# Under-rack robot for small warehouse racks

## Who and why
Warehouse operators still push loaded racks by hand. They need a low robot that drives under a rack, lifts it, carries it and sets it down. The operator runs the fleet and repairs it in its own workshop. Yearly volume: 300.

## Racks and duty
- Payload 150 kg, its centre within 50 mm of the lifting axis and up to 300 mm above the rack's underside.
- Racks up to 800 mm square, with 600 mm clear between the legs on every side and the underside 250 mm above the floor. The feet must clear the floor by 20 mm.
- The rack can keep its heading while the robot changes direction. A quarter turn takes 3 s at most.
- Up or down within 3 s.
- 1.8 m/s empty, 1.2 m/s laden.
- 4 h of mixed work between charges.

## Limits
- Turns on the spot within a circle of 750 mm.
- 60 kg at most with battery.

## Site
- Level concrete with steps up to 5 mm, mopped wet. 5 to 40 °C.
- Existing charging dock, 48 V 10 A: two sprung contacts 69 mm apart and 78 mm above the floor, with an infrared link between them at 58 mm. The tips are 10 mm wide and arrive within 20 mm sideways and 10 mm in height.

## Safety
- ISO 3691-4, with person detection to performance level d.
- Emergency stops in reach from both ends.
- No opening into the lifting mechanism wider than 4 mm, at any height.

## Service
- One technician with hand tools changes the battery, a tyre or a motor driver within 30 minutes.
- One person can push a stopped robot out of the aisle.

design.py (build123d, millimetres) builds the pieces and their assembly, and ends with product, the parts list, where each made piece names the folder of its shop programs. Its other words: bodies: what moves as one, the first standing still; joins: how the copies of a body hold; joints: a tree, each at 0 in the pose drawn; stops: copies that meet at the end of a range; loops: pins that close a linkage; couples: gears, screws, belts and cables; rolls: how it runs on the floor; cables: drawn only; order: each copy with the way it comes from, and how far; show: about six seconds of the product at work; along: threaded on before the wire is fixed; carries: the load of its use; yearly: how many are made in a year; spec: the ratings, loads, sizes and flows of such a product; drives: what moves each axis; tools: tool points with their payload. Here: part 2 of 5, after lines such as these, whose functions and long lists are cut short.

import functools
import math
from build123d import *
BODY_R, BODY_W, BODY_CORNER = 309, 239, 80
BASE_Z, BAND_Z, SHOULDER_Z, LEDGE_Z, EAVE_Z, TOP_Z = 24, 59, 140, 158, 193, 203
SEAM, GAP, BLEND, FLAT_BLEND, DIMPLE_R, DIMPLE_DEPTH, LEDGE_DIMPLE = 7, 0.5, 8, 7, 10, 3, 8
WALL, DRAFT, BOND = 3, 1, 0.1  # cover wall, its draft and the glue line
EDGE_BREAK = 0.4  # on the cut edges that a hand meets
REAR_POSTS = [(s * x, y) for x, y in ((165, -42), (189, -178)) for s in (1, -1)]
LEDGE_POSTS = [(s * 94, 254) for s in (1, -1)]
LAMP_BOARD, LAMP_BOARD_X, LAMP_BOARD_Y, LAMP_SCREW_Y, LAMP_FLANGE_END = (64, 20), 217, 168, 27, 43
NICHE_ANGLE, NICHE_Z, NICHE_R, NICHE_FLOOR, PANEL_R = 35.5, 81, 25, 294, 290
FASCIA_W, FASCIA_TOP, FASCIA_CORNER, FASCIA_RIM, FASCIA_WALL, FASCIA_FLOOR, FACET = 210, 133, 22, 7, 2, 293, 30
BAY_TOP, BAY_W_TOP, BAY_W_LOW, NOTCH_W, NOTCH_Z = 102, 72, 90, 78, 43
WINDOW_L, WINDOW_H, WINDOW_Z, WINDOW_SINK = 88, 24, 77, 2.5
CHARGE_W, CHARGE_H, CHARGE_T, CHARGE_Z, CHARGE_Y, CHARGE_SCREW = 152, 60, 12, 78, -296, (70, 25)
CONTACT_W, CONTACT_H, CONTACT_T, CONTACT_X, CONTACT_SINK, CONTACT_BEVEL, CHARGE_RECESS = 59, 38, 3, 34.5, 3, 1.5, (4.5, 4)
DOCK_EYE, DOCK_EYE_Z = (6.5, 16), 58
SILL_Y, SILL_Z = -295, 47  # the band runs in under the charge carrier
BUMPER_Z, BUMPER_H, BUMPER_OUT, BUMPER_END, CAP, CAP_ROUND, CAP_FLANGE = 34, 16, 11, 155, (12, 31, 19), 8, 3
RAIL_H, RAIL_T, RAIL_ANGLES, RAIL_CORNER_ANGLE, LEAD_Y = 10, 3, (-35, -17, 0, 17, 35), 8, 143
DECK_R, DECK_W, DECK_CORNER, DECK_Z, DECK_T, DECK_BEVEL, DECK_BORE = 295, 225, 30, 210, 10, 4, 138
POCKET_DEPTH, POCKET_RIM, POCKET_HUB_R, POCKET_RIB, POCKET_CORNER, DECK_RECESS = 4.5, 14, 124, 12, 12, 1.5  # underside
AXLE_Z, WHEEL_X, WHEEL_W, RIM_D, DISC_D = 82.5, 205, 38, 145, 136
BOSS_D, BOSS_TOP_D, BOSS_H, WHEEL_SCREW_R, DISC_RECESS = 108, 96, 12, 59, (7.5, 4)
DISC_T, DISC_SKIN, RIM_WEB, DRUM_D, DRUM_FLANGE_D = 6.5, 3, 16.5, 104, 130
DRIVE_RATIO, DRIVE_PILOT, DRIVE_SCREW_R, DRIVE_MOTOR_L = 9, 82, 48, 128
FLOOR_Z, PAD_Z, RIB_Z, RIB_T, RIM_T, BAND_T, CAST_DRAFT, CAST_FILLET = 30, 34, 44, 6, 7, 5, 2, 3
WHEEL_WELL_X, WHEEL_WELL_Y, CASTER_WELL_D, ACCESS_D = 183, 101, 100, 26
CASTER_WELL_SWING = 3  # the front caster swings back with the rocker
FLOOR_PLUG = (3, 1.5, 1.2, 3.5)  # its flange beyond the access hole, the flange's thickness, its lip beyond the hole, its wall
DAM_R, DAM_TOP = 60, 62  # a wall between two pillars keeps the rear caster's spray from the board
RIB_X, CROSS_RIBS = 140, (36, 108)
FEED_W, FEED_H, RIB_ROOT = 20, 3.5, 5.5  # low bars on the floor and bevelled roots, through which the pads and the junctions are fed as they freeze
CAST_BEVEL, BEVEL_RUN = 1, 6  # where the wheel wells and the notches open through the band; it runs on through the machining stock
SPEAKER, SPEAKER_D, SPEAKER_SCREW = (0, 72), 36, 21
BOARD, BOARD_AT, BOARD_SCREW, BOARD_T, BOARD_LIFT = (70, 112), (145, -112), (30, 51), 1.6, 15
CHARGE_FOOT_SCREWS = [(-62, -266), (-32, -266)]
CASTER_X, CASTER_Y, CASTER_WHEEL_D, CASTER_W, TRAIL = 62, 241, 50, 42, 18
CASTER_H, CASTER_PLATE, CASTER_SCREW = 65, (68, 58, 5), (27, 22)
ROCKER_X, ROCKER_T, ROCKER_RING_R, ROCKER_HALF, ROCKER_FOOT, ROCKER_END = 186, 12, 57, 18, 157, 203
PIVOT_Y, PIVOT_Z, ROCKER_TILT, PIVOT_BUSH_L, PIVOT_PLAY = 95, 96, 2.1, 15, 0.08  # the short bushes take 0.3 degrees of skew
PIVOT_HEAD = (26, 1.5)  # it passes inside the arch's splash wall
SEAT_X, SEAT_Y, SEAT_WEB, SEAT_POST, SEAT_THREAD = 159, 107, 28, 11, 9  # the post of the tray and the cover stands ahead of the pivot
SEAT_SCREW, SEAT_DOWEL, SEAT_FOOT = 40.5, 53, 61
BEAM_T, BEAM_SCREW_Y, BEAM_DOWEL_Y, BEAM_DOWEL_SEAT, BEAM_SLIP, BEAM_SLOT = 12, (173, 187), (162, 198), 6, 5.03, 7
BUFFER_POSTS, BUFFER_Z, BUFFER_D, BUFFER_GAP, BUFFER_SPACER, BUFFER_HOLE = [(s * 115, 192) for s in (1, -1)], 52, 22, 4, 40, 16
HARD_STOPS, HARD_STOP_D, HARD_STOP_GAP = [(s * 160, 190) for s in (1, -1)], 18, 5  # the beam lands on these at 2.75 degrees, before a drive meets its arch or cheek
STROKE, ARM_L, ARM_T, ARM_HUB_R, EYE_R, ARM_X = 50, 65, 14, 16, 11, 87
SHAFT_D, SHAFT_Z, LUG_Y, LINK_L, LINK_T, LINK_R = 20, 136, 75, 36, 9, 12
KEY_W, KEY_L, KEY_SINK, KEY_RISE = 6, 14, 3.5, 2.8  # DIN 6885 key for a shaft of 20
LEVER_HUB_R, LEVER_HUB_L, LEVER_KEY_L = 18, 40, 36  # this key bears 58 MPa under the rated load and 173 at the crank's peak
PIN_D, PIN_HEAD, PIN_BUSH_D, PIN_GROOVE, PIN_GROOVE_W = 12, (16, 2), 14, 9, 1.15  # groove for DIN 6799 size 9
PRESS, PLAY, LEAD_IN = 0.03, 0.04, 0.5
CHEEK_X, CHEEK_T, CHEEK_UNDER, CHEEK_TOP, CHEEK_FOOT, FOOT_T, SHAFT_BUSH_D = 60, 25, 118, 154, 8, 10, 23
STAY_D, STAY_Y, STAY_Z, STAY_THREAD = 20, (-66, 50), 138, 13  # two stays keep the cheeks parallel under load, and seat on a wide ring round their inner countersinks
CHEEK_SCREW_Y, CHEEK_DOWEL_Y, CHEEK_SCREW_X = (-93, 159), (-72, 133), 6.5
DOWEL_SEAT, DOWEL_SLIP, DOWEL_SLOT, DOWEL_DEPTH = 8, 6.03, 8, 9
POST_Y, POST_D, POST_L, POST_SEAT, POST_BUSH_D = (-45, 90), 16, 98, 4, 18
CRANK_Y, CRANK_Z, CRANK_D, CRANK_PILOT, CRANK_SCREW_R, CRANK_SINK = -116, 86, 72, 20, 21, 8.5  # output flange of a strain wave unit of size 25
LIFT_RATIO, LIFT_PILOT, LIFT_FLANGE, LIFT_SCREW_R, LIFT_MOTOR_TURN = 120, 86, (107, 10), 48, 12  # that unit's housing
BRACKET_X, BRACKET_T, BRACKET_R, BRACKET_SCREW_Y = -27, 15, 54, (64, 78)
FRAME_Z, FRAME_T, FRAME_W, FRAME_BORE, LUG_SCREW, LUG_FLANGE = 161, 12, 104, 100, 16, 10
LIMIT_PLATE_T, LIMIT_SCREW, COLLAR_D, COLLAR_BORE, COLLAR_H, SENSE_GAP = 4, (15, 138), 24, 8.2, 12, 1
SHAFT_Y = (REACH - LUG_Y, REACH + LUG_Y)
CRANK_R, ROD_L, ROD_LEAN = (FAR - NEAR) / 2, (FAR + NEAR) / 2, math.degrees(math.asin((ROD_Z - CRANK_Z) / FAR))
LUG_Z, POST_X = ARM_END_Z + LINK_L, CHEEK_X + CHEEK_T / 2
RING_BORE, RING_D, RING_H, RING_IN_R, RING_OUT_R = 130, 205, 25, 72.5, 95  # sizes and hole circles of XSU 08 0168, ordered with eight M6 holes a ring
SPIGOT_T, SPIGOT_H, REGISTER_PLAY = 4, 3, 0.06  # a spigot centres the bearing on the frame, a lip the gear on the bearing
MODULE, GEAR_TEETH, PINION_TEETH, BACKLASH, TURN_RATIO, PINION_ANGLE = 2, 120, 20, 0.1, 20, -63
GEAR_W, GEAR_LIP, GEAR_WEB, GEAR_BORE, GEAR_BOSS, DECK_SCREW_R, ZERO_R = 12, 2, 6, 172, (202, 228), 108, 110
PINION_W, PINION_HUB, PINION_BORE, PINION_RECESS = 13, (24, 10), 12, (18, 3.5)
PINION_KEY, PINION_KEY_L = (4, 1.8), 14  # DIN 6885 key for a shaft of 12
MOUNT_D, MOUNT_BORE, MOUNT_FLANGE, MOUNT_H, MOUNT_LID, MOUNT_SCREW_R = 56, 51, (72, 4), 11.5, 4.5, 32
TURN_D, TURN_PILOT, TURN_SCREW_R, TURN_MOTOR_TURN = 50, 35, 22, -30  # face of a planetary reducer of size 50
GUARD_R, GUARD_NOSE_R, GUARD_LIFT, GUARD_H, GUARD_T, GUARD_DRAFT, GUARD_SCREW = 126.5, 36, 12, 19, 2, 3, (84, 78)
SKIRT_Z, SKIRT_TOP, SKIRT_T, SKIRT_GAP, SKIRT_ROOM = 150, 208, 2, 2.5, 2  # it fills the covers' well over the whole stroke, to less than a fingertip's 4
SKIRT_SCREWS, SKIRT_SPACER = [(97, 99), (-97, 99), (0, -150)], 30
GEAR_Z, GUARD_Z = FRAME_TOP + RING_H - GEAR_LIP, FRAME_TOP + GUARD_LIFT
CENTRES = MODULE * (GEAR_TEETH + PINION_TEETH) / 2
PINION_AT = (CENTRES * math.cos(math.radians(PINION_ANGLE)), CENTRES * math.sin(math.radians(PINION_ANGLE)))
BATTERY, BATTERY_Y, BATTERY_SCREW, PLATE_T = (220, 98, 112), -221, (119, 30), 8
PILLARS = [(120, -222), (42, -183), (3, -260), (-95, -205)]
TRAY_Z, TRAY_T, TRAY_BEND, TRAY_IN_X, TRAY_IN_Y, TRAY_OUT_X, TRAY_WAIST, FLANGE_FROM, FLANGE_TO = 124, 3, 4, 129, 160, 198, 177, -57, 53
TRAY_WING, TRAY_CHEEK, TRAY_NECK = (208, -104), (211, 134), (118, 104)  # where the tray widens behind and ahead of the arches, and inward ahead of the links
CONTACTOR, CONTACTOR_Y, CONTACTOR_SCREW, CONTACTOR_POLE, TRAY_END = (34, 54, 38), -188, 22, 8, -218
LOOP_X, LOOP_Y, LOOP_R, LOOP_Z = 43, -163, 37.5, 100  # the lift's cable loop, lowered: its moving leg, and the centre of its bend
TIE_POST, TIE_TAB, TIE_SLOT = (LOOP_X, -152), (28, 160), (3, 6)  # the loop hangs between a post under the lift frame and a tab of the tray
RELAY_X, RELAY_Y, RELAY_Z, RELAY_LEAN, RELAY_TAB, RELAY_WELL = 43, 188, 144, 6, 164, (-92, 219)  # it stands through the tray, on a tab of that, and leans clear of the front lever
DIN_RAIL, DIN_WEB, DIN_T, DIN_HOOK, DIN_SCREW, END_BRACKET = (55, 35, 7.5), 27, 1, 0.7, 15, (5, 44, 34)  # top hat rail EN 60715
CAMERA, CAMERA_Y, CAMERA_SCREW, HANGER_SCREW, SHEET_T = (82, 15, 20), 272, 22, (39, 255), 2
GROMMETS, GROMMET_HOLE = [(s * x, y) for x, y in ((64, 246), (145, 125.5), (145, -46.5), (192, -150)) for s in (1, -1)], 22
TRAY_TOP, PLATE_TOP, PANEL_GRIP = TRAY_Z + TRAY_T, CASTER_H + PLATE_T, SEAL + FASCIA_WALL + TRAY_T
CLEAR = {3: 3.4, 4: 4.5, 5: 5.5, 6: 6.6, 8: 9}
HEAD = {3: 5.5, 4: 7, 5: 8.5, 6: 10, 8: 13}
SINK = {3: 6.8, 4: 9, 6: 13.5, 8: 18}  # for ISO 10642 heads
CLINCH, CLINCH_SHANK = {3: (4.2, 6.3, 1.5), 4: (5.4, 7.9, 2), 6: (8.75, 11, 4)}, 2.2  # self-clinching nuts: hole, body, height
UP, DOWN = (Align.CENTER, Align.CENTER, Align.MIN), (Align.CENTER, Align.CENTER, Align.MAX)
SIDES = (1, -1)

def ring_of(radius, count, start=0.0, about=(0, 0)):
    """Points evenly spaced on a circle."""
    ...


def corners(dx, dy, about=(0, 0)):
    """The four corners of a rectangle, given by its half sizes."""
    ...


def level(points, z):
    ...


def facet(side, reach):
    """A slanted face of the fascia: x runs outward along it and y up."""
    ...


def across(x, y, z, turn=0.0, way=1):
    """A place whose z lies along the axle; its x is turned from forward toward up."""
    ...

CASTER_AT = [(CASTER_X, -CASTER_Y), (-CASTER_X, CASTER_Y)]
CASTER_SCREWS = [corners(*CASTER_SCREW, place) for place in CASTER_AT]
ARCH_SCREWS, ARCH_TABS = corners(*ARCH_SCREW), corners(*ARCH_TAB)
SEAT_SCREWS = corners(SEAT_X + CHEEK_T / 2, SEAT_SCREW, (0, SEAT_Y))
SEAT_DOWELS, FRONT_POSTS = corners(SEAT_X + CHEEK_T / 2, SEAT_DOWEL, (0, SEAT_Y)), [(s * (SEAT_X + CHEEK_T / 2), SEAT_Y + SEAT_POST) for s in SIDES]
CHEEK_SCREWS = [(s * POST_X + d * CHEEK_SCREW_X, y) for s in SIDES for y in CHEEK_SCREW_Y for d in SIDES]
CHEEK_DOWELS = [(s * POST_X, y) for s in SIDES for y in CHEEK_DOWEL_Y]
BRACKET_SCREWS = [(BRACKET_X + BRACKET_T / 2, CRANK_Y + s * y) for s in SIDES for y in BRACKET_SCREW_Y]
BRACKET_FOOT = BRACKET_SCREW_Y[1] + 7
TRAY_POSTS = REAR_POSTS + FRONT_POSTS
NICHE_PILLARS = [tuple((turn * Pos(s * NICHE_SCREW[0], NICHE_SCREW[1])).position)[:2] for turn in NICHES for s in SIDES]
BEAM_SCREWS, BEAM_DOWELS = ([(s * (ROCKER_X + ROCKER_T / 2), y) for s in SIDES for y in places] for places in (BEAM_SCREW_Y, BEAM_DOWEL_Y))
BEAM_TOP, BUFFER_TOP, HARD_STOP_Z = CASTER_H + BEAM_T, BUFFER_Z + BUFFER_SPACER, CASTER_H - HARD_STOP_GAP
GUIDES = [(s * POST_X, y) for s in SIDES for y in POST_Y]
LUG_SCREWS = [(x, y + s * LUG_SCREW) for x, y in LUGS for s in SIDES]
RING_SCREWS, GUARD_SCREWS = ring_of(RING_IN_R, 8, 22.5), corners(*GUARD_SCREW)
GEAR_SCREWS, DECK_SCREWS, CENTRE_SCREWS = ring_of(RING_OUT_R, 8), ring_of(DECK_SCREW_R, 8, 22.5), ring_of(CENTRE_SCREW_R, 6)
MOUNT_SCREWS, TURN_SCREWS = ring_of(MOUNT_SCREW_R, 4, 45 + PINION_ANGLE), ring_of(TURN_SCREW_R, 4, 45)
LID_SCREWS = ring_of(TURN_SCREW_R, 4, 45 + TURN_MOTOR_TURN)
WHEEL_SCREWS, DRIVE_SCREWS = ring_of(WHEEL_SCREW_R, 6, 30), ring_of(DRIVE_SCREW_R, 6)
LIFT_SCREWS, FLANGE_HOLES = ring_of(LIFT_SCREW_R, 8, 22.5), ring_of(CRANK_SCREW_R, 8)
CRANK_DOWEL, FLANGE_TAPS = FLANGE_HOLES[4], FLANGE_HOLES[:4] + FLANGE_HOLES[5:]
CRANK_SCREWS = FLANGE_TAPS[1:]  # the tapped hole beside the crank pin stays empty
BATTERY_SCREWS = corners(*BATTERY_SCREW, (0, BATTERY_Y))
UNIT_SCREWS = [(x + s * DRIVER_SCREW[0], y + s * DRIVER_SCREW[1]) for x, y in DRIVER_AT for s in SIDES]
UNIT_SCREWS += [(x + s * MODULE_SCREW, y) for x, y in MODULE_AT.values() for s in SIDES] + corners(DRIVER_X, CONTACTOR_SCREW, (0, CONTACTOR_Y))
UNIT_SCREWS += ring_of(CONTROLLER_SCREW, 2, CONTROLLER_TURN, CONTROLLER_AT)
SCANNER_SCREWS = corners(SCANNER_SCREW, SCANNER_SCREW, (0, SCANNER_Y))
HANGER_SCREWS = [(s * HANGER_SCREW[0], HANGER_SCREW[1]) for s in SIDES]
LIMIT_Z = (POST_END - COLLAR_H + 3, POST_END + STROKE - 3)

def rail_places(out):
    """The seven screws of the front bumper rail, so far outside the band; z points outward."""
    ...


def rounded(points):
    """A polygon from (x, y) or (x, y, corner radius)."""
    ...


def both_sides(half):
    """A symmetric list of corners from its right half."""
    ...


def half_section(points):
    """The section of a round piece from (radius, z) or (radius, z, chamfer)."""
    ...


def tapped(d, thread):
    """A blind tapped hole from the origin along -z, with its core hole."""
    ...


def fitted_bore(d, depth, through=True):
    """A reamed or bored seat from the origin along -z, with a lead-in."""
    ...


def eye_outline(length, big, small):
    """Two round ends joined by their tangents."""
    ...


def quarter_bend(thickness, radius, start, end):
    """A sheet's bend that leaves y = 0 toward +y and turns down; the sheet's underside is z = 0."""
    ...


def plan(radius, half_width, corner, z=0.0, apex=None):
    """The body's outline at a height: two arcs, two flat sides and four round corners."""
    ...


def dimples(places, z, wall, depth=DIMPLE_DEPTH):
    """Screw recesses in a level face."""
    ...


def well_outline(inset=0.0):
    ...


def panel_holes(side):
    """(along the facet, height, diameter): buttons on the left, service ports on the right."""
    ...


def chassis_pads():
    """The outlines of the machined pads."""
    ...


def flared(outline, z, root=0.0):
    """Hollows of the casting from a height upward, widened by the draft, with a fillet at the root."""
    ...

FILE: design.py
def dam_outline():
    x, y = CASTER_AT[0]
    start, end = (math.degrees(math.atan2(py - y, px - x)) for px, py in PILLARS[:2])
    with BuildSketch() as outline:
        SlotArc(CenterArc((x, y), DAM_R, start, end - start, mode=Mode.PRIVATE), RIB_T)
    return outline.sketch


def band_notch(end, z):
    """The band's cut-out above a height, bevelled along its sill and its sides."""
    r, run = BODY_R - CAST_BEVEL, BEVEL_RUN
    y = math.sqrt(r ** 2 - NOTCH_W ** 2)
    outline = rounded(both_sides([(NOTCH_W, end * (y - 10)), (NOTCH_W, end * y), (NOTCH_W + run, end * (y + run)), (NOTCH_W + run, end * (r + 2 * run))]))
    with BuildPart() as part:
        add(flared(outline, z - run))
        with Locations((0, 0, z)):
            Cone(r + run, r, run, align=DOWN, mode=Mode.SUBTRACT)
    return part.part


def wheel_well():
    """The right one, with a bevelled mouth."""
    x, y, run = BODY_W - CAST_BEVEL, WHEEL_WELL_Y, BEVEL_RUN
    half = [(WHEEL_WELL_X, y, 8), (x, y), (x + run, y + run)]
    return rounded(half + [(p[0], -p[1], *p[2:]) for p in reversed(half)])


def feed_ways(bays):
    """Wide roots of the ribs and the rim, and a bar from each small pad to a rib, a pillar or a pivot seat's pad."""
    nearest = lambda pad, places: (pad, min(places, key=lambda place: math.dist(pad, place)))
    front, rear = [(BRACKET_X + BRACKET_T / 2, CRANK_Y + s * sum(BRACKET_SCREW_Y) / 2) for s in SIDES]
    ways = [((x, y), (math.copysign(RIB_X + RIB_T / 2, x), y)) for x, y in REAR_POSTS[:2] + ARCH_SCREWS[::2]] + [corners(*BOARD_SCREW, BOARD_AT)[k::2] for k in (0, 1)]
    ways += [nearest(pad, PILLARS + NICHE_PILLARS) for pad in (*REAR_POSTS[2:], CHARGE_FOOT_SCREWS[1], rear)]
    ways += [nearest(pad, REAR_POSTS + SEAT_SCREWS) for pad in ARCH_SCREWS[1::2] + HARD_STOPS]
    ways += [CHARGE_FOOT_SCREWS, (front, rear)] + [[(SPEAKER[0] + s * SPEAKER_SCREW, y + end * RIB_T / 2) for y, end in zip(CROSS_RIBS, SIDES)] for s in SIDES]
    with BuildPart() as floors:
        with BuildSketch(Plane.XY.offset(FLOOR_Z)):
            add(bays)
            offset(amount=-RIB_ROOT)
        extrude(amount=RIB_ROOT + 1)
    with BuildPart() as part:
        extrude(plan(BODY_R - BAND_T, BODY_W - BAND_T, BODY_CORNER - BAND_T, FLOOR_Z), RIB_ROOT + 1, dir=(0, 0, 1))
        for solid in floors.solids():
            add(solid.draft(solid.faces().filter_by(Axis.Z, reverse=True), Plane.XY.offset(FLOOR_Z), -45), mode=Mode.SUBTRACT)
        for start, end in ways:
            with BuildSketch(Plane.XY.offset(FLOOR_Z)):
                SlotCenterPoint((Vector(start) + Vector(end)) / 2, end, FEED_W)
            extrude(amount=FEED_H, taper=45)
    return part.part


def inside_band(wall):
    """What the rim and the sill leave open."""
    with BuildSketch() as outline:
        add(plan(BODY_R - wall, BODY_W - wall, BODY_CORNER - wall))
        split(bisect_by=Plane.XZ.offset(-SILL_Y), keep=Keep.BOTTOM)
    return outline.sketch


def chassis_casting(stock=0.0):
    """The casting, with so much machining stock on its pads, its pillars and its band."""
    out = stock + 1 if stock else 0
    with BuildSketch() as bays:
        add(inside_band(RIM_T))
        with Locations([(s * RIB_X, 0) for s in SIDES]):
            Rectangle(RIB_T, 2 * BODY_R, mode=Mode.SUBTRACT)
        with Locations([(0, y) for y in CROSS_RIBS]):
            Rectangle(2 * RIB_X, RIB_T, mode=Mode.SUBTRACT)
        fillet([v for v in bays.vertices() if abs(abs(v.X) - RIB_X) < RIB_T], RIB_ROOT + 1)
    with BuildPart() as part:
        extrude(plan(BODY_R + out, BODY_W + out, BODY_CORNER + out, BASE_Z), BAND_Z - BASE_Z, dir=(0, 0, 1), taper=CAST_DRAFT if stock else 0)
        if not stock:
            chamfer(part.edges().filter_by(Axis.Z, reverse=True), EDGE_BREAK)
        add(flared(bays.sketch, FLOOR_Z, CAST_FILLET), mode=Mode.SUBTRACT)
        add(flared(inside_band(BAND_T), RIB_Z), mode=Mode.SUBTRACT)
        extrude(Plane.XY.offset(FLOOR_Z) * chassis_pads(), PAD_Z - FLOOR_Z + stock, taper=CAST_DRAFT)
        with BuildSketch(Plane.XY.offset(FLOOR_Z)):
            with Locations(PILLARS + NICHE_PILLARS):
                Circle(9)
        extrude(amount=CASTER_H - FLOOR_Z + stock, taper=CAST_DRAFT)
        with BuildSketch(Plane.XY.offset(FLOOR_Z)):
            with Locations(BUFFER_POSTS):
                Circle(BUFFER_D / 2 + 1)
        extrude(amount=BUFFER_Z - FLOOR_Z + stock, taper=CAST_DRAFT)
        with BuildSketch(Plane.XY.offset(FLOOR_Z)):
            with Locations(HARD_STOPS):
                Circle(HARD_STOP_D / 2)
        extrude(amount=HARD_STOP_Z - FLOOR_Z + stock, taper=CAST_DRAFT)
        extrude(Plane.XY.offset(FLOOR_Z) * dam_outline(), DAM_TOP - FLOOR_Z, dir=(0, 0, 1), taper=DRAFT)
        floor = [f for f in part.faces().filter_by(Plane.XY) if abs(f.center().Z - FLOOR_Z) < 0.01]
        fillet([e for f in floor for w in f.inner_wires() for e in w.edges()], CAST_FILLET)
        add(feed_ways(bays.sketch))
        with BuildSketch(mode=Mode.PRIVATE) as wells:
            with PolarLocations(0, 2):
                add(wheel_well())
            with Locations(CASTER_AT[0]):
                Circle(CASTER_WELL_D / 2)
            with Locations((-CASTER_X, CASTER_Y - CASTER_WELL_SWING / 2)):
                SlotCenterToCenter(CASTER_WELL_SWING, CASTER_WELL_D, rotation=90)
            with Locations(SPEAKER):
                Circle(SPEAKER_D / 2)
            with Locations(GUIDES):
                Circle(ACCESS_D / 2)
        add([flared(wells.sketch, BASE_Z), band_notch(1, NOTCH_Z), band_notch(-1, SILL_Z)], mode=Mode.SUBTRACT)
    return part.part


CHASSIS_TAPS = {8: SEAT_SCREWS, 6: CHEEK_SCREWS + BRACKET_SCREWS + REAR_POSTS + CHARGE_FOOT_SCREWS,
                4: ARCH_SCREWS + corners(SPEAKER_SCREW, SPEAKER_SCREW, SPEAKER), 3: corners(*BOARD_SCREW, BOARD_AT)}
LEAD_HOLES = [across(s * BODY_W, s * LEAD_Y, BUMPER_Z + 1, way=s) for s in SIDES]


def make_chassis():
    with BuildPart() as part:
        add(chassis_casting())
        for d, places in CHASSIS_TAPS.items():
            with Locations(level(places, PAD_Z)):
                Cylinder(d / 2, PAD_Z - BASE_Z, align=DOWN, mode=Mode.SUBTRACT)
            with Locations(level(places, BASE_Z)):
                Cone(d / 2 + EDGE_BREAK, 0, d / 2 + EDGE_BREAK, align=UP, mode=Mode.SUBTRACT)
        with Locations(level(CHEEK_DOWELS + SEAT_DOWELS, PAD_Z)):
            add(fitted_bore(6, DOWEL_SEAT, through=False), mode=Mode.SUBTRACT)
        with Locations(level(PILLARS + NICHE_PILLARS, CASTER_H) + level(BUFFER_POSTS, BUFFER_Z)):
            add(tapped(6, 14), mode=Mode.SUBTRACT)
        with Locations([Rot(Z=turn) * place for turn in (0, 180) for place in rail_places(0)]):
            Hole(1.5, RIM_T + 4)
        with Locations(LEAD_HOLES):
            Hole(3, 2 * RIM_T)
    return part.part


def make_floor_plug():
    """Shuts a guide post's access hole from below, the floor's underside on z = 0. Its lip snaps over the floor on two sides only, clear of the rib's root."""
    r, t, (out, flange, lip, wall) = ACCESS_D / 2, FLOOR_Z - BASE_Z, FLOOR_PLUG
    with BuildPart() as part:
        revolve(half_section([(0, -flange), (r + out, -flange, LEAD_IN), (r + out, 0), (r - 0.1, 0), (r - 0.1, t), (r + lip, t), (r + lip, t + 0.5), (r - 1, t + 3), (r - wall, t + 3), (r - wall, 0), (0, 0)]), Axis.Z)
        with Locations([(0, s * r, t) for s in SIDES]):
            Box(3 * r, r, 4, align=UP, mode=Mode.SUBTRACT)
    return part.part


def battery_plate_outline():
    with BuildSketch() as outline:
        add(rounded(both_sides([(10, CHARGE_Y + CHARGE_T + TRAY_T, 3), (18, -275, 3), (110, -275, 10), (130, -260, 10), (130, -172, 6)])))
        with Locations((-48, -222)):
            RectangleRounded(64, 64, 12, mode=Mode.SUBTRACT)
    return outline.sketch


def make_battery_plate():
    """Carries the battery, and the rear caster below it."""
    with BuildPart() as part:
        extrude(battery_plate_outline(), PLATE_T, dir=(0, 0, 1))
        with Locations(level(PILLARS, PLATE_T)):
            CounterSinkHole(CLEAR[6] / 2, SINK[6] / 2, counter_sink_angle=90)
        with Locations(CASTER_SCREWS[0]):
            Hole(3)
        with Locations(BATTERY_SCREWS):
            Hole(2.5)
    return part.part


def charge_bracket_leaves():
    """The web in x and z, and the foot in x and y, each from the start of the bend."""
    x0, x1, start = CHARGE_FOOT_SCREWS[0][0] - 10, CHARGE_FOOT_SCREWS[1][0] + 10, PAD_Z + TRAY_T + TRAY_BEND
    half, top, low = CHARGE_W / 2 + 2, CHARGE_Z + CHARGE_H / 2 + 3, CHARGE_Z - CHARGE_H / 2 - 3
    with BuildSketch() as web:
        add(rounded([(x0, start), (x1, start), (x1, low, 2), (half, low, 3), (half, top, 3), (-half, top, 3), (-half, low + 1), (x0, low - 2)]))
        with Locations([(s * CONTACT_X, CHARGE_Z + 2) for s in SIDES]):
            RectangleRounded(50, 36, 6, mode=Mode.SUBTRACT)
        with Locations((0, DOCK_EYE_Z)):
            Circle(3.5, mode=Mode.SUBTRACT)
        with Locations(corners(*CHARGE_SCREW, (0, CHARGE_Z))):
            Circle(CLINCH[4][0] / 2, mode=Mode.SUBTRACT)
    back, end = CHARGE_Y + CHARGE_T + TRAY_T + TRAY_BEND, CHARGE_FOOT_SCREWS[0][1] + 9
    with BuildSketch() as foot:
        add(rounded([(x0, back), (x1, back), (x1, end, 3), (x0, end, 3)]))
        with Locations(CHARGE_FOOT_SCREWS):
            Circle(CLEAR[6] / 2, mode=Mode.SUBTRACT)
    return web.sketch, foot.sketch, (x0, x1, back)


def make_charge_bracket():
    web, foot, (x0, x1, back) = charge_bracket_leaves()
    with BuildPart() as part:
        extrude(Plane.XY.offset(PAD_Z) * foot, TRAY_T, dir=(0, 0, 1))
        with Locations(Location((0, back, PAD_Z + TRAY_T), (180, 0, 0))):
            add(quarter_bend(TRAY_T, TRAY_BEND, x0, x1))
        extrude(Plane.XZ.offset(-CHARGE_Y - CHARGE_T) * web, TRAY_T, dir=(0, 1, 0))
    return part.part


def tray_outline():
    start, end = [facet(1, PANEL_R - FASCIA_WALL - TRAY_T - TRAY_BEND).from_local_coords((t, 0, 0)) for t in (FLANGE_TO, FLANGE_FROM)]
    nose, root = FASCIA_FLOOR - FASCIA_WALL - 1, RELAY_X + TRAY_T + TRAY_BEND
    (wing_x, wing_y), (cheek_x, cheek_y), (neck_x, neck_y), (well_x, well_y) = TRAY_WING, TRAY_CHEEK, TRAY_NECK, RELAY_WELL
    with BuildSketch() as outline:
        sides = both_sides([(neck_x, TRAY_IN_Y, 12), (neck_x, neck_y, 20), (TRAY_IN_X, neck_y - 24, 20), (TRAY_IN_X, TRAY_END, 8), (wing_x, TRAY_END, 20), (wing_x, wing_y, 8), (TRAY_OUT_X, wing_y + 10, 8),
                            (TRAY_OUT_X, -56, 4), (TRAY_WAIST, -48, 16), (TRAY_WAIST, 48, 16), (TRAY_OUT_X, 56, 4), (TRAY_OUT_X, cheek_y - 14, 8), (cheek_x, cheek_y, 8), (cheek_x, cheek_y + 16, 8),
                            (TRAY_OUT_X, 190, 8), (start.X, start.Y), (end.X, end.Y), (end.X - 14, end.Y, 6), (40, nose, 6)])
        add(rounded([*sides, (well_x, TRAY_IN_Y, 6), (well_x, well_y, 6), (root, well_y, 1.5), (root, TRAY_IN_Y)]))
        with Locations(TRAY_POSTS + BUFFER_POSTS):
            Circle(CLEAR[6] / 2, mode=Mode.SUBTRACT)
        with Locations(GROMMETS):
            Circle(GROMMET_HOLE / 2, mode=Mode.SUBTRACT)
    return outline.sketch


def tray_flange(side):
    """The leaf behind a facet of the fascia, along it and up."""
    top = TRAY_Z - TRAY_BEND
    with BuildSketch() as outline:
        add(rounded([(FLANGE_FROM, top), (FLANGE_FROM, 89, 3), (-37, 66, 3), (-5, 66, 3), (FLANGE_TO, 84, 3), (FLANGE_TO, top)] if side < 0 else [(FLANGE_FROM, top), (FLANGE_FROM, 84, 3), (FLANGE_TO, 82, 3), (FLANGE_TO, top)]))
        for along, z, d in panel_holes(side):
            with Locations((along, z)):
                Circle(d / 2, mode=Mode.SUBTRACT)
    return outline.sketch


def tie_tab():
    """In y and z, with the slots of a cable tie."""
    (width, top), start = TIE_TAB, TRAY_TOP + TRAY_BEND
    with BuildSketch() as outline:
        add(rounded([(LOOP_Y + y, *rest) for y, *rest in both_sides([(width / 2, start), (width / 2, top, 3)])]))
        with Locations([(LOOP_Y + s * width / 4, top - 10) for s in SIDES]):
            RectangleRounded(*TIE_SLOT, 1, mode=Mode.SUBTRACT)
    return outline.sketch


def relay_tab():
    """In y and z, with the holes for the rail's nuts."""
    half = RELAY_Y - TRAY_IN_Y
    with BuildSketch() as outline:
        add(rounded([(RELAY_Y + y, *rest) for y, *rest in both_sides([(half, TRAY_TOP + TRAY_BEND), (half, RELAY_TAB, 3)])]))
        with Locations(ring_of(DIN_SCREW, 2, RELAY_LEAN, (RELAY_Y, RELAY_Z))):
            Circle(CLINCH[4][0] / 2, mode=Mode.SUBTRACT)
    return outline.sketch


TRAY_TABS = [(tie_tab, TRAY_IN_X, LOOP_Y, TIE_TAB[0] / 2), (relay_tab, RELAY_X + TRAY_T + TRAY_BEND, RELAY_Y, RELAY_Y - TRAY_IN_Y)]  # outline, where its bend starts, middle, half width
TRAY_NUTS = {6: LEDGE_POSTS, 4: UNIT_SCREWS + ARCH_TABS + HANGER_SCREWS, 3: SCANNER_SCREWS}


def make_tray():
    """Carries the drivers, the contactors, the controller, the safety relay and the scanner; its two leaves back the fascia's switches. Its cut edges are brushed round."""
    back = PANEL_R - FASCIA_WALL - TRAY_T
    with BuildPart() as part:
        extrude(Plane.XY.offset(TRAY_Z) * tray_outline(), TRAY_T, dir=(0, 0, 1))
        for s in SIDES:
            with Locations(Rot(Z=-s * FACET) * Pos(0, back - TRAY_BEND, TRAY_Z)):
                add(quarter_bend(TRAY_T, TRAY_BEND, *sorted((s * FLANGE_FROM, s * FLANGE_TO))))
            extrude(facet(s, back) * tray_flange(s), TRAY_T, dir=facet(s, back).origin)
        for outline, x, y, half in TRAY_TABS:
            with Locations(Pos(x, y, TRAY_TOP) * Rot(Z=90) * Rot(Y=180)):
                add(quarter_bend(TRAY_T, TRAY_BEND, -half, half))
            extrude(Plane.YZ.offset(x - TRAY_BEND) * outline(), TRAY_T, dir=(-1, 0, 0))
        for d, places in TRAY_NUTS.items():
            with Locations(level(places, TRAY_TOP)):
                Hole(CLINCH[d][0] / 2, TRAY_T)
    return part.part


def camera_hanger_leaves():
    """The top in x and y, and the web in x and z, each from the start of the bend."""
    half, front, start, y = CAMERA_SCREW + 6, CAMERA_Y - 2 * SHEET_T, TRAY_Z - 2 * SHEET_T, HANGER_SCREW[1]
    with BuildSketch() as top:
        add(rounded(both_sides([(HANGER_SCREW[0] + 6, y - 8, 3), (HANGER_SCREW[0] + 6, y + 7, 3), (half, y + 7, 2), (half, front)])))
        with Locations(HANGER_SCREWS):
            Circle(CLEAR[4] / 2, mode=Mode.SUBTRACT)
    with BuildSketch() as web:
        add(rounded(both_sides([(half, WINDOW_Z - 8, 3), (half, start)])))
        with Locations([(s * CAMERA_SCREW, WINDOW_Z) for s in SIDES]):
            Circle(CLEAR[3] / 2, mode=Mode.SUBTRACT)
    return top.sketch, web.sketch, (-half, half, front)


def make_camera_hanger():
    top, web, (x0, x1, front) = camera_hanger_leaves()
    with BuildPart() as part:
        extrude(Plane.XY.offset(TRAY_Z) * top, SHEET_T, dir=(0, 0, -1))
        with Locations((0, front, TRAY_Z - SHEET_T)):
            add(quarter_bend(SHEET_T, SHEET_T, x0, x1))
        extrude(Plane.XZ.offset(-CAMERA_Y) * web, SHEET_T, dir=(0, -1, 0))
    return part.part


# ================================================================ Rocker and drive wheels

PIVOT_ON_ARM, ARM_FOOT = (PIVOT_Y, PIVOT_Z - AXLE_Z), BEAM_TOP - AXLE_Z


def rocker_outline():
    """About the axle: x forward, y up."""
    top, under = (PIVOT_ON_ARM[1] + s * ROCKER_HALF for s in SIDES)
    with BuildSketch() as outline:
        Circle(ROCKER_RING_R)
        add(rounded([(0, -45), (PIVOT_Y - 5, under, 60), (ROCKER_FOOT - 3, under), (ROCKER_FOOT, ARM_FOOT), (ROCKER_END, ARM_FOOT), (ROCKER_END, ARM_FOOT + 22, 6), (PIVOT_Y + 20, top, 60), (0, top)]))
        fillet([v for v in outline.vertices() if abs(math.hypot(v.X, v.Y) - ROCKER_RING_R) < 0.01 and v.X > 0], 12)
    return outline.sketch


def make_rocker_arm():
    with BuildPart() as part:
        extrude(rocker_outline(), ROCKER_T, dir=(0, 0, 1))
        for place, d in (((0, 0), DRIVE_PILOT), (PIVOT_ON_ARM, SHAFT_D)):
            with Locations(Pos(*place, ROCKER_T), Pos(*place) * Rot(X=180)):
                add(fitted_bore(d, ROCKER_T), mode=Mode.SUBTRACT)
        with Locations(DRIVE_SCREWS):
            Hole(CLEAR[6] / 2)
        for places, hole in ((BEAM_SCREW_Y, tapped(6, 15)), (BEAM_DOWEL_Y, fitted_bore(5, BEAM_DOWEL_SEAT, through=False))):
            with Locations([Location((y, ARM_FOOT, ROCKER_T / 2), (90, 0, 0)) for y in places]):
                add(hole, mode=Mode.SUBTRACT)
    return part.part


def beam_outline():
    end, x, half, nose = ROCKER_X + ROCKER_T, -CASTER_X, CASTER_PLATE[0] / 2, CASTER_Y + CASTER_PLATE[1] / 2
    with BuildSketch() as outline:
        back = both_sides([(-end, ROCKER_END, 3), (-end, ROCKER_FOOT - 2, 3), (3 - ROCKER_X, ROCKER_FOOT - 2, 6), (-150, 168, 30), (-40, 178, 100)])
        add(rounded([*back, (120, 212, 80), (x + half, 234, 20), (x + half, nose, 7), (x - half, nose, 7), (x - half, 230, 10)]))
        with Locations(BUFFER_POSTS):
            Circle(BUFFER_HOLE / 2, mode=Mode.SUBTRACT)
    return outline.sketch


def beam_slots():
    with BuildSketch() as outline:
        with Locations(BEAM_DOWELS[::2]):
            SlotOverall(BEAM_SLOT, BEAM_SLIP, rotation=90)
    return outline.sketch


def make_rocker_beam():
    """Joins the two arms, each on a dowel hole and a slot, and carries the front caster."""
    with BuildPart() as part:
        extrude(beam_outline(), BEAM_T, dir=(0, 0, 1))
        with Locations(BEAM_SCREWS):
            Hole(CLEAR[6] / 2)
        with Locations(level(BEAM_DOWELS[1::2], BEAM_T)):
            add(fitted_bore(BEAM_SLIP, BEAM_T), mode=Mode.SUBTRACT)
        extrude(beam_slots(), BEAM_T, mode=Mode.SUBTRACT)
        with Locations(CASTER_SCREWS[1]):
            Hole(3)
    return part.part


SEAT_BASE, SEAT_TOP, SEAT_BORE = PAD_Z - PIVOT_Z, TRAY_Z - PIVOT_Z, PIVOT_Y - SEAT_Y


def seat_outline():
    return rounded(both_sides([(SEAT_FOOT, SEAT_BASE), (SEAT_FOOT, SEAT_BASE + FOOT_T), (SEAT_WEB, SEAT_BASE + FOOT_T, 5.5), (SEAT_WEB, SEAT_TOP, 3)]))


def seat_slot():
    with BuildSketch(Plane.XZ.offset(-SEAT_BASE)) as outline:
        with Locations((SEAT_DOWEL, CHEEK_T / 2)):
            SlotOverall(DOWEL_SLOT, DOWEL_SLIP)
    return outline.sketch

def make_pivot_seat():
    """Stands on two dowels and takes its bush from either side; its top carries the tray."""
    with BuildPart() as part:
        extrude(seat_outline(), CHEEK_T, dir=(0, 0, 1))
        with Locations(Pos(SEAT_BORE, 0, CHEEK_T), Pos(SEAT_BORE) * Rot(X=180)):
            add(fitted_bore(SHAFT_BUSH_D, CHEEK_T), mode=Mode.SUBTRACT)
        with Locations([Location((s * SEAT_SCREW, SEAT_BASE, CHEEK_T / 2), (90, 0, 0)) for s in SIDES]):
            Hole(CLEAR[8] / 2)
        with Locations(Location((-SEAT_DOWEL, SEAT_BASE, CHEEK_T / 2), (90, 0, 0))):
            add(fitted_bore(DOWEL_SLIP, FOOT_T), mode=Mode.SUBTRACT)
        extrude(seat_slot(), -FOOT_T, mode=Mode.SUBTRACT)
        with Locations(Location((SEAT_POST, SEAT_TOP, CHEEK_T / 2), (-90, 0, 0))):
            add(tapped(6, SEAT_THREAD), mode=Mode.SUBTRACT)
    return part.part


PIVOT_L, PIVOT_FITS = ROCKER_X + ROCKER_T - SEAT_X + GAP, (SHAFT_D + PRESS + 0.01, SHAFT_D - PIVOT_PLAY)


def make_pivot_pin():
    """The underside of its head on z = 0."""
    tight, free, (head, t) = *(d / 2 for d in PIVOT_FITS), PIVOT_HEAD
    with BuildPart() as part:
        revolve(half_section([(0, -t), (head / 2, -t, LEAD_IN), (head / 2, 0), (tight, 0), (tight, ROCKER_T - 1), (free, ROCKER_T), (free, PIVOT_L, 1), (0, PIVOT_L)]), Axis.Z)
        with Locations((0, 0, PIVOT_L)):
            add(tapped(8, 16), mode=Mode.SUBTRACT)
    return part.part


def make_wheel_rim():
    """Its inner face on z = 0."""
    r, web = RIM_D / 2, WHEEL_W - DISC_T
    with BuildPart() as part:
        revolve(half_section([(DRUM_FLANGE_D / 2 + 2, 0), (r, 0), (r, WHEEL_W), (DISC_D / 2, WHEEL_W, LEAD_IN), (DISC_D / 2, web), (DRUM_D / 2, web, LEAD_IN), (DRUM_D / 2, web - RIM_WEB, 1), (DRUM_FLANGE_D / 2 + 2, web - RIM_WEB)]), Axis.Z)
        with Locations(WHEEL_SCREWS):
            Hole(CLEAR[4] / 2)
    return part.part


def make_tread():
    with BuildPart() as part:
        revolve(Plane.XZ * rounded([(RIM_D / 2, 0), (AXLE_Z, 0, 5), (AXLE_Z, WHEEL_W, 5), (RIM_D / 2, WHEEL_W)]), Axis.Z)
    return part.part


def make_wheel_disc():
    """Its back on z = 0; the raised centre covers the reducer's nose."""
    r, top = DISC_D / 2 - 0.1, DISC_T + BOSS_H
    with BuildPart() as part:
        revolve(half_section([(BOSS_TOP_D / 2 - 3, 0, LEAD_IN), (r, 0, LEAD_IN), (r, DISC_T, LEAD_IN), (BOSS_D / 2, DISC_T), (BOSS_D / 2, DISC_T + 2), (BOSS_TOP_D / 2, top, EDGE_BREAK), (0, top), (0, top - DISC_SKIN), (BOSS_TOP_D / 2 - 3, top - DISC_SKIN)]), Axis.Z)
        with Locations(level(WHEEL_SCREWS, DISC_T)):
            CounterBoreHole(CLEAR[4] / 2, DISC_RECESS[0] / 2, DISC_RECESS[1], DISC_T)
        chamfer(part.edges(Select.LAST).group_by(Axis.Z)[-1], EDGE_BREAK)
    return part.part


# ================================================================ Lift

def cheek_outline():
    """x forward and y up from the floor; it bridges a drive motor."""
    foot, front = PAD_Z + CHEEK_FOOT, SHAFT_Y[1] + 18
    return rounded([(-101, PAD_Z), (-64, PAD_Z), (-64, CHEEK_UNDER, 6), (122, CHEEK_UNDER, 16), (122, PAD_Z), (167, PAD_Z), (167, foot), (146, foot, 6), (146, 100, 30), (front, CHEEK_UNDER + 4, 30),
                    (front, CHEEK_TOP, 16), (-80, CHEEK_TOP, 22), (-80, foot, 6), (-101, foot)])


def dowel_slot():
    with BuildSketch(Plane.XZ.offset(-PAD_Z)) as outline:
        with Locations((CHEEK_DOWEL_Y[1], CHEEK_T / 2)):
            SlotOverall(DOWEL_SLOT, DOWEL_SLIP)
    return outline.sketch


def make_lift_cheek():
    with BuildPart() as part:
        extrude(cheek_outline(), CHEEK_T, dir=(0, 0, 1))
        for y in SHAFT_Y:
            with Locations(Pos(y, SHAFT_Z, CHEEK_T), Pos(y, SHAFT_Z) * Rot(X=180)):
                add(fitted_bore(SHAFT_BUSH_D, CHEEK_T), mode=Mode.SUBTRACT)
        with Locations([Location((y, CHEEK_TOP, CHEEK_T / 2), (-90, 0, 0)) for y in POST_Y]):
            add(fitted_bore(POST_BUSH_D, CHEEK_TOP - CHEEK_UNDER), mode=Mode.SUBTRACT)
        with Locations([Location((y, PAD_Z, CHEEK_T / 2 + s * CHEEK_SCREW_X), (90, 0, 0)) for y in CHEEK_SCREW_Y for s in SIDES]):
            Hole(CLEAR[6] / 2, CHEEK_FOOT + 1)
        with Locations(Location((CHEEK_DOWEL_Y[0], PAD_Z, CHEEK_T / 2), (90, 0, 0))):
            add(fitted_bore(DOWEL_SLIP, DOWEL_DEPTH, through=False), mode=Mode.SUBTRACT)
        extrude(dowel_slot(), -DOWEL_DEPTH, mode=Mode.SUBTRACT)
        with Locations([Pos(y, STAY_Z, CHEEK_T) for y in STAY_Y] + [Pos(y, STAY_Z) * Rot(X=180) for y in STAY_Y]):
            CounterSinkHole(CLEAR[6] / 2, SINK[6] / 2, CHEEK_T, 90)
        with Locations([Location((POST_Y[1] + s * LIMIT_SCREW[0], LIMIT_SCREW[1], 0), (180, 0, 0)) for s in SIDES]):
            add(tapped(4, 9), mode=Mode.SUBTRACT)
    return part.part


def make_cheek_stay():
    with BuildPart() as part:
        revolve(half_section([(0, -CHEEK_X), (STAY_D / 2, -CHEEK_X, LEAD_IN), (STAY_D / 2, CHEEK_X, LEAD_IN), (0, CHEEK_X)]), Axis.Z)
        with Locations(Pos(Z=CHEEK_X), Pos(Z=-CHEEK_X) * Rot(X=180)):
            add(tapped(6, STAY_THREAD), mode=Mode.SUBTRACT)
    return part.part


SHAFT_HALF = ARM_X + ARM_T


def keyways():
    """For the arms at the shaft's ends, toward +x, and for the lever in its middle, toward +y."""
    with BuildSketch(Plane.YZ.offset(SHAFT_D / 2 - KEY_SINK)) as ends:
        with Locations([(0, s * SHAFT_HALF) for s in SIDES]):
            SlotCenterToCenter(2 * KEY_L, KEY_W, rotation=90)
    with BuildSketch(Plane.ZX.offset(SHAFT_D / 2 - KEY_SINK)) as middle:
        with Locations(((LEVER_HUB_L - ARM_T) / 2, 0)):
            SlotCenterToCenter(LEVER_KEY_L, KEY_W)
    return ends.sketch, middle.sketch


def make_lift_shaft():
    r = (SHAFT_D - PLAY) / 2
    with BuildPart() as part:
        revolve(half_section([(0, -SHAFT_HALF), (r, -SHAFT_HALF, 1), (r, SHAFT_HALF, 1), (0, SHAFT_HALF)]), Axis.Z)
        with Locations(Pos(Z=SHAFT_HALF), Pos(Z=-SHAFT_HALF) * Rot(X=180)):
            add(tapped(8, 16), mode=Mode.SUBTRACT)
        for outline in keyways():
            extrude(outline, KEY_W, mode=Mode.SUBTRACT)
    return part.part


def pin_seat():
    """A link pin's press fit through an eye, with room for its head on z = 0."""
    with BuildPart() as hole:
        revolve(half_section([(0, 0), (PIN_HEAD[0] / 2 + 0.25, 0), (PIN_HEAD[0] / 2 + 0.25, PIN_HEAD[1]), (PIN_D / 2 + LEAD_IN, PIN_HEAD[1]), (PIN_D / 2, PIN_HEAD[1] + LEAD_IN), (PIN_D / 2, ARM_T), (0, ARM_T)]), Axis.Z)
    return hole.part


def make_lift_arm():
    with BuildPart() as part:
        extrude(eye_outline(ARM_L, ARM_HUB_R, EYE_R), ARM_T, dir=(0, 0, 1))
        with Locations(Rot(X=180)):
            add(fitted_bore(SHAFT_D, ARM_T), mode=Mode.SUBTRACT)
        Box(SHAFT_D / 2 + KEY_RISE, KEY_W, ARM_T, align=(Align.MIN, Align.CENTER, Align.MIN), mode=Mode.SUBTRACT)
        with Locations((ARM_L, 0)):
            add(pin_seat(), mode=Mode.SUBTRACT)
        with Locations(Location((-ARM_HUB_R, 0, ARM_T / 2), (0, -90, 0))):
            Hole(2.5, ARM_HUB_R / 2)
    return part.part


def make_lift_lever():
    """Passes a rod's whole pull into its shaft, by a long hub; its pin stands out of the flat side."""
    with BuildPart() as part:
        extrude(eye_outline(ARM_L, LEVER_HUB_R, EYE_R), ARM_T, dir=(0, 0, 1))
        Cylinder(LEVER_HUB_R, LEVER_HUB_L, align=UP)
        with Locations(Pos(Z=LEVER_HUB_L), Rot(X=180)):
            add(fitted_bore(SHAFT_D, LEVER_HUB_L), mode=Mode.SUBTRACT)
        Box(SHAFT_D / 2 + KEY_RISE, KEY_W, LEVER_HUB_L, align=(Align.MIN, Align.CENTER, Align.MIN), mode=Mode.SUBTRACT)
        with Locations(Pos(ARM_L, 0, ARM_T) * Rot(X=180)):
            add(pin_seat(), mode=Mode.SUBTRACT)
        with Locations(Location((-LEVER_HUB_R, 0, LEVER_HUB_L / 2), (0, -90, 0))):
            Hole(2.5, LEVER_HUB_R / 2)
    return part.part


def link(length):
    with BuildPart() as part:
        extrude(eye_outline(length, LINK_R, LINK_R), LINK_T, dir=(0, 0, 1))
        with Locations(Rot(X=180), Pos(length) * Rot(X=180)):
            add(fitted_bore(PIN_BUSH_D, LINK_T), mode=Mode.SUBTRACT)
    return part.part


def make_lift_link():
    return link(LINK_L)


def make_tie_rod():
    return link(2 * LUG_Y)


def make_connecting_rod():
    return link(ROD_L)


CLIP_AT = ARM_T + 1 + LINK_T + 0.3  # arms, lugs and links are faced to thickness
PIN_END = CLIP_AT + PIN_GROOVE_W + 2


def pin_shank():
    """From the end of the press fit to the tip: journal, clip groove and lead-in."""
    tight, free = (PIN_D + PRESS) / 2, (PIN_D - PLAY) / 2
    return [(tight, ARM_T - 1), (free, ARM_T - 0.5), (free, CLIP_AT), (PIN_GROOVE / 2, CLIP_AT), (PIN_GROOVE / 2, CLIP_AT + PIN_GROOVE_W), (free, CLIP_AT + PIN_GROOVE_W), (free, PIN_END, LEAD_IN), (0, PIN_END)]


def make_link_pin():
    with BuildPart() as part:
        revolve(half_section([(0, 0), (PIN_HEAD[0] / 2, 0, LEAD_IN), (PIN_HEAD[0] / 2, PIN_HEAD[1]), ((PIN_D + PRESS) / 2, PIN_HEAD[1]), *pin_shank()]), Axis.Z)
    return part.part


def make_lever_pin():
    """Carries the connecting rod on one side of the rear lever and the tie rod on the other."""
    with BuildPart() as part:
        revolve(half_section([(p[0], ARM_T - p[1], *p[2:]) for p in reversed(pin_shank())] + pin_shank()), Axis.Z)
    return part.part


def make_crank():
    with BuildPart() as part:
        revolve(half_section([(0, -3), (CRANK_PILOT / 2 - PLAY / 2, -3, LEAD_IN), (CRANK_PILOT / 2 - PLAY / 2, 0), (CRANK_D / 2, 0, LEAD_IN), (CRANK_D / 2, ARM_T, LEAD_IN), (0, ARM_T)]), Axis.Z)
        with Locations((CRANK_R, 0)):
            add(pin_seat(), mode=Mode.SUBTRACT)
        with Locations(level(CRANK_SCREWS, ARM_T)):
            CounterBoreHole(CLEAR[8] / 2, HEAD[8] / 2 + 0.5, CRANK_SINK)
        with Locations(Pos(*CRANK_DOWEL) * Rot(X=180)):
            add(fitted_bore(5, DOWEL_SEAT, through=False), mode=Mode.SUBTRACT)
    return part.part


def bracket_outline():
    base, end = PAD_Z - CRANK_Z, BRACKET_FOOT
    with BuildSketch() as outline:
        add(rounded(both_sides([(end, base), (end, base + FOOT_T), (BRACKET_R, base + FOOT_T, 4), (BRACKET_R, 0)])))
        with Locations(Rot(Z=90)):
            Circle(BRACKET_R)
        with Locations((0, base)):
            Rectangle(2 * end, BRACKET_R, align=(Align.CENTER, Align.MAX), mode=Mode.SUBTRACT)
    return outline.sketch


def make_lift_bracket():
    """Holds the lift's geared motor by its flange."""
    with BuildPart() as part:
        extrude(bracket_outline(), BRACKET_T, dir=(0, 0, 1))
        with Locations(Rot(X=180)):
            add(fitted_bore(LIFT_PILOT, BRACKET_T), mode=Mode.SUBTRACT)
        with Locations(LIFT_SCREWS):
            Hole(2.5)
        with Locations([Location((s * y, PAD_Z - CRANK_Z, BRACKET_T / 2), (90, 0, 0)) for s in SIDES for y in BRACKET_SCREW_Y]):
            Hole(CLEAR[6] / 2, FOOT_T + 1)
    return part.part


def lug_outline():
    top, end = FRAME_Z - LUG_Z, LUG_SCREW + 6
    with BuildSketch() as outline:
        add(rounded(both_sides([(EYE_R, 0), (EYE_R, top - LUG_FLANGE, 1.5), (end, top - LUG_FLANGE), (end, top)])))
        with Locations(Rot(Z=90)):
            Circle(EYE_R)
    return outline.sketch


def make_link_lug():
    with BuildPart() as part:
        extrude(lug_outline(), ARM_T, dir=(0, 0, 1))
        add(pin_seat(), mode=Mode.SUBTRACT)
        with Locations([Location((s * LUG_SCREW, FRAME_Z - LUG_Z, ARM_T / 2), (-90, 0, 0)) for s in SIDES]):
            Hole(2.5, 12)
    return part.part


def make_guide_post():
    r = (POST_D - PLAY) / 2
    with BuildPart() as part:
        revolve(half_section([(0, 0), (r, 0, 1), (r, POST_L, LEAD_IN), (0, POST_L)]), Axis.Z)
        with Locations(Pos(Z=POST_L), Rot(X=180)):
            add(tapped(8, 16), mode=Mode.SUBTRACT)
    return part.part


def make_stop_collar():
    """Keeps a post in its guide, and is what the limit switches see."""
    bore, r = COLLAR_BORE / 2, COLLAR_D / 2
    with BuildPart() as part:
        revolve(half_section([(bore, 0), (r, 0, LEAD_IN), (r, COLLAR_H, LEAD_IN), (bore, COLLAR_H)]), Axis.Z)
    return part.part


def frame_outline():
    w, (x, y), ear = FRAME_W, PINION_AT, MOUNT_FLANGE[0] / 2 + 2
    with BuildSketch() as outline:
        add(rounded([(w, w, 8), (-w, w, 8), (-w, -w, 8), (-40, -w, 20), (-10, y - ear, 12), (w, y - ear, ear)]))
        Circle(FRAME_BORE / 2, mode=Mode.SUBTRACT)
    return outline.sketch


MOUNT_TAPS = [(PINION_AT[0] + x, PINION_AT[1] + y) for x, y in MOUNT_SCREWS]
FRAME_TAPS = {6: RING_SCREWS, 4: MOUNT_TAPS + [TIE_POST], 3: CENTRE_SCREWS + GUARD_SCREWS + SKIRT_SCREWS}
SPIGOT = (RING_BORE / 2 - SPIGOT_T, (RING_BORE - REGISTER_PLAY) / 2)


def make_lift_frame():
    with BuildPart() as part:
        extrude(frame_outline(), FRAME_T, dir=(0, 0, 1))
        revolve(half_section([(SPIGOT[0], FRAME_T), (SPIGOT[1], FRAME_T), (SPIGOT[1], FRAME_T + SPIGOT_H, LEAD_IN), (SPIGOT[0], FRAME_T + SPIGOT_H)]), Axis.Z)
        for d, places in FRAME_TAPS.items():
            with Locations(places):
                Hole(d / 2)
        with Locations((0, -ZERO_R)):
            Hole(4)  # M8 x 1 for the zero switch
        with Locations(LUG_SCREWS):
            Hole(CLEAR[5] / 2)
        with Locations(level(GUIDES, FRAME_T)):
            CounterSinkHole(CLEAR[8] / 2, SINK[8] / 2, counter_sink_angle=90)
        with Locations([Pos(x, y) * Rot(X=180) for x, y in GUIDES]):
            add(fitted_bore(POST_D, POST_SEAT), mode=Mode.SUBTRACT)
        with Locations((*PINION_AT, FRAME_T)):
            add(fitted_bore(MOUNT_D, FRAME_T), mode=Mode.SUBTRACT)
    return part.part


LIMIT_SCREWS = [(POST_Y[1] + s * LIMIT_SCREW[0], LIMIT_SCREW[1]) for s in SIDES]


def limit_plate_outline():
    y, top = POST_Y[1], LIMIT_SCREW[1] + 8
    with BuildSketch() as outline:
        add(rounded([(y + dy, *rest) for dy, *rest in both_sides([(10, LIMIT_Z[0] - 10, 4), (10, top - 24, 4), (23, top - 16, 3), (23, top, 3)])]))
        with Locations(LIMIT_SCREWS):
            Circle(CLEAR[4] / 2, mode=Mode.SUBTRACT)
    return outline.sketch


def make_limit_plate():
    """Holds the two switches that see a guide post's stop collar at the ends of the stroke."""
    with BuildPart() as part:
        extrude(limit_plate_outline(), LIMIT_PLATE_T, dir=(0, 0, 1))
        with Locations([(POST_Y[1], z) for z in LIMIT_Z]):
            Hole(4)  # M8 x 1
    return part.part


# ================================================================ Deck turn

def gear_outline(teeth):
    """Involute teeth of 20 degrees, the first on +x."""
    pitch = MODULE * teeth / 2
    base, root, tip = pitch * math.cos(math.radians(20)), pitch - 1.25 * MODULE, pitch + MODULE
    involute = lambda r: math.tan(math.acos(base / r)) - math.acos(base / r)
    half = lambda r: (math.pi * MODULE / 2 - BACKLASH) / (2 * pitch) + involute(pitch) - involute(max(r, base))
    at = lambda r, a: (r * math.cos(a), r * math.sin(a))
    start, step, edges = max(root, base), 2 * math.pi / teeth, []
    for a in (k * step for k in range(teeth)):
        for s in SIDES:
            edges.append(Edge.make_three_point_arc(*(at(r, a + s * half(r)) for r in (start, (start + tip) / 2, tip))))
            if root < base:
                edges.append(Edge.make_line(*(at(r, a + s * half(r)) for r in (root, base))))
        edges.append(Edge.make_three_point_arc(*(at(tip, a + s * half(tip)) for s in (-1, 0, 1))))
        edges.append(Edge.make_three_point_arc(at(root, a + half(root)), at(root, a + step / 2), at(root, a + step - half(root))))
    return Face(Wire(edges))


GEAR_TOP = DECK_Z + DECK_RECESS - GEAR_Z


def gear_section():
    tip, lip, (inner, outer) = MODULE * (GEAR_TEETH + 2) / 2, (RING_D + REGISTER_PLAY) / 2, GEAR_BOSS
    return half_section([(lip, 0, LEAD_IN), (tip, 0), (tip, GEAR_W), (outer / 2, GEAR_W), (outer / 2, GEAR_TOP, LEAD_IN), (inner / 2, GEAR_TOP, LEAD_IN), (inner / 2, GEAR_LIP + GEAR_WEB),
                         (GEAR_BORE / 2, GEAR_LIP + GEAR_WEB), (GEAR_BORE / 2, GEAR_LIP), (lip, GEAR_LIP)])


def make_slewing_gear():
    with BuildPart() as part:
        revolve(gear_section(), Axis.Z)
        extrude(gear_outline(GEAR_TEETH), GEAR_TOP, dir=(0, 0, 1), mode=Mode.INTERSECT)
        for places, d in ((GEAR_SCREWS, CLEAR[6]), (DECK_SCREWS, 6), ([(0, -ZERO_R)], 4)):
            with Locations(places):
                Hole(d / 2)
    return part.part


PINION_H = PINION_HUB[1] + PINION_W


def pinion_section():
    tip, (d, depth), (hub, step) = MODULE * (PINION_TEETH + 2) / 2, PINION_RECESS, PINION_HUB
    return half_section([(PINION_BORE / 2, 0, LEAD_IN), (hub / 2, 0, LEAD_IN), (hub / 2, step), (tip, step, LEAD_IN), (tip, PINION_H, LEAD_IN), (d / 2, PINION_H), (d / 2, PINION_H - depth), (PINION_BORE / 2, PINION_H - depth)])


def make_pinion():
    with BuildPart() as part:
        revolve(pinion_section(), Axis.Z)
        extrude(gear_outline(PINION_TEETH), PINION_H, dir=(0, 0, 1), mode=Mode.INTERSECT)
        Box(PINION_BORE / 2 + PINION_KEY[1], PINION_KEY[0], PINION_H, align=(Align.MIN, Align.CENTER, Align.MIN), mode=Mode.SUBTRACT)
    return part.part


def make_turn_mount():
    """Lifts the turn reducer's face to the gear; the flange's underside on z = 0."""
    r, (d, t), lid = MOUNT_D / 2, MOUNT_FLANGE, MOUNT_H - MOUNT_LID
    with BuildPart() as part:
        revolve(half_section([(MOUNT_BORE / 2, -3), (r - PLAY / 2, -3, LEAD_IN), (r - PLAY / 2, 0), (d / 2, 0), (d / 2, t), (r, t), (r, MOUNT_H, LEAD_IN), (TURN_PILOT / 2, MOUNT_H), (TURN_PILOT / 2, lid, LEAD_IN), (MOUNT_BORE / 2, lid)]), Axis.Z)
        with Locations(MOUNT_SCREWS + LID_SCREWS):
            Hole(CLEAR[4] / 2)
    return part.part


def guard_form(wall=0.0):
    """The solid that the guard's outside bounds, or its inside; the floor's underside on z = 0."""
    foot = GUARD_H * math.tan(math.radians(GUARD_DRAFT)) + wall * 0.95
    with BuildPart() as part:
        with BuildSketch(Plane.XY.offset(wall)):
            add(eye_outline(CENTRES, GUARD_R - foot, GUARD_NOSE_R - foot), rotation=PINION_ANGLE)
        extrude(amount=GUARD_H)
        draft(part.faces().filter_by(Axis.Z, reverse=True), Plane.XY.offset(wall), -GUARD_DRAFT)
        fillet(part.edges().group_by(Axis.Z)[0], 2 * GUARD_T - wall)
    return part.part


def guard_opening():
    with BuildSketch() as outline:
        Circle(RING_D / 2 + 2)
        with Locations((0, -RING_D / 2)):
            SlotCenterToCenter(2 * ZERO_R - RING_D, 10, rotation=90)
        with Locations(PINION_AT):
            Circle(MOUNT_D / 2 + 1)
    return outline.sketch


def make_gear_guard():
    """A pan round the gear and the pinion, which reaches up under the skirt."""
    with BuildPart() as part:
        add(guard_form())
        add(guard_form(GUARD_T), mode=Mode.SUBTRACT)
        extrude(guard_opening(), GUARD_T, dir=(0, 0, 1), mode=Mode.SUBTRACT)
        with Locations(GUARD_SCREWS):
            Hole(CLEAR[3] / 2 + 0.2)
    return part.part


SKIRT_H = SKIRT_TOP - SKIRT_Z


def lift_skirt_form(wall=0.0):
    """The solid that the skirt's outside bounds, or its inside; its lower edge on z = 0."""
    with BuildPart() as part:
        extrude(well_outline(SKIRT_GAP + wall), SKIRT_H - wall, dir=(0, 0, 1))
        draft(part.faces().filter_by(Axis.Z, reverse=True), Plane.XY, DRAFT)
        fillet(part.edges().group_by(Axis.Z)[-1], 2 * SKIRT_T - wall)
        add(dimples(SKIRT_SCREWS, SKIRT_H, wall), mode=Mode.SUBTRACT)
    return part.part


def skirt_opening():
    with BuildSketch() as outline:
        for place, teeth in (((0, 0), GEAR_TEETH), (PINION_AT, PINION_TEETH)):
            with Locations(place):
                Circle(MODULE * (teeth + 2) / 2 + SKIRT_ROOM)
    return outline.sketch


def make_lift_skirt():
    """A hood on the lift frame, whose wall slides in the covers' well and keeps it shut against fingers."""
    with BuildPart() as part:
        add(lift_skirt_form())
        add(lift_skirt_form(SKIRT_T), mode=Mode.SUBTRACT)
        extrude(Plane.XY.offset(SKIRT_H) * skirt_opening(), 2 * SKIRT_T, dir=(0, 0, -1), mode=Mode.SUBTRACT)
        with Locations(SKIRT_SCREWS):
            Hole(CLEAR[3] / 2 + 0.5)
    return part.part


# ================================================================ Circuit boards, bare

def make_power_board():
    with BuildPart() as part:
        with BuildSketch():
            RectangleRounded(*BOARD, 3)
            with Locations(corners(*BOARD_SCREW)):
                Circle(1.6, mode=Mode.SUBTRACT)
        extrude(amount=BOARD_T)
    return part.part


def make_lamp_board():
    with BuildPart() as part:
        with BuildSketch():
            RectangleRounded(*LAMP_BOARD, 3)
            with Locations([(s * LAMP_SCREW_Y, 0) for s in SIDES]):
                Circle(1.35, mode=Mode.SUBTRACT)
        extrude(amount=BOARD_T)
    return part.part


# ================================================================ Standard parts

HEX_KEY = {3: 2.5, 4: 3, 5: 4, 6: 5, 8: 6}
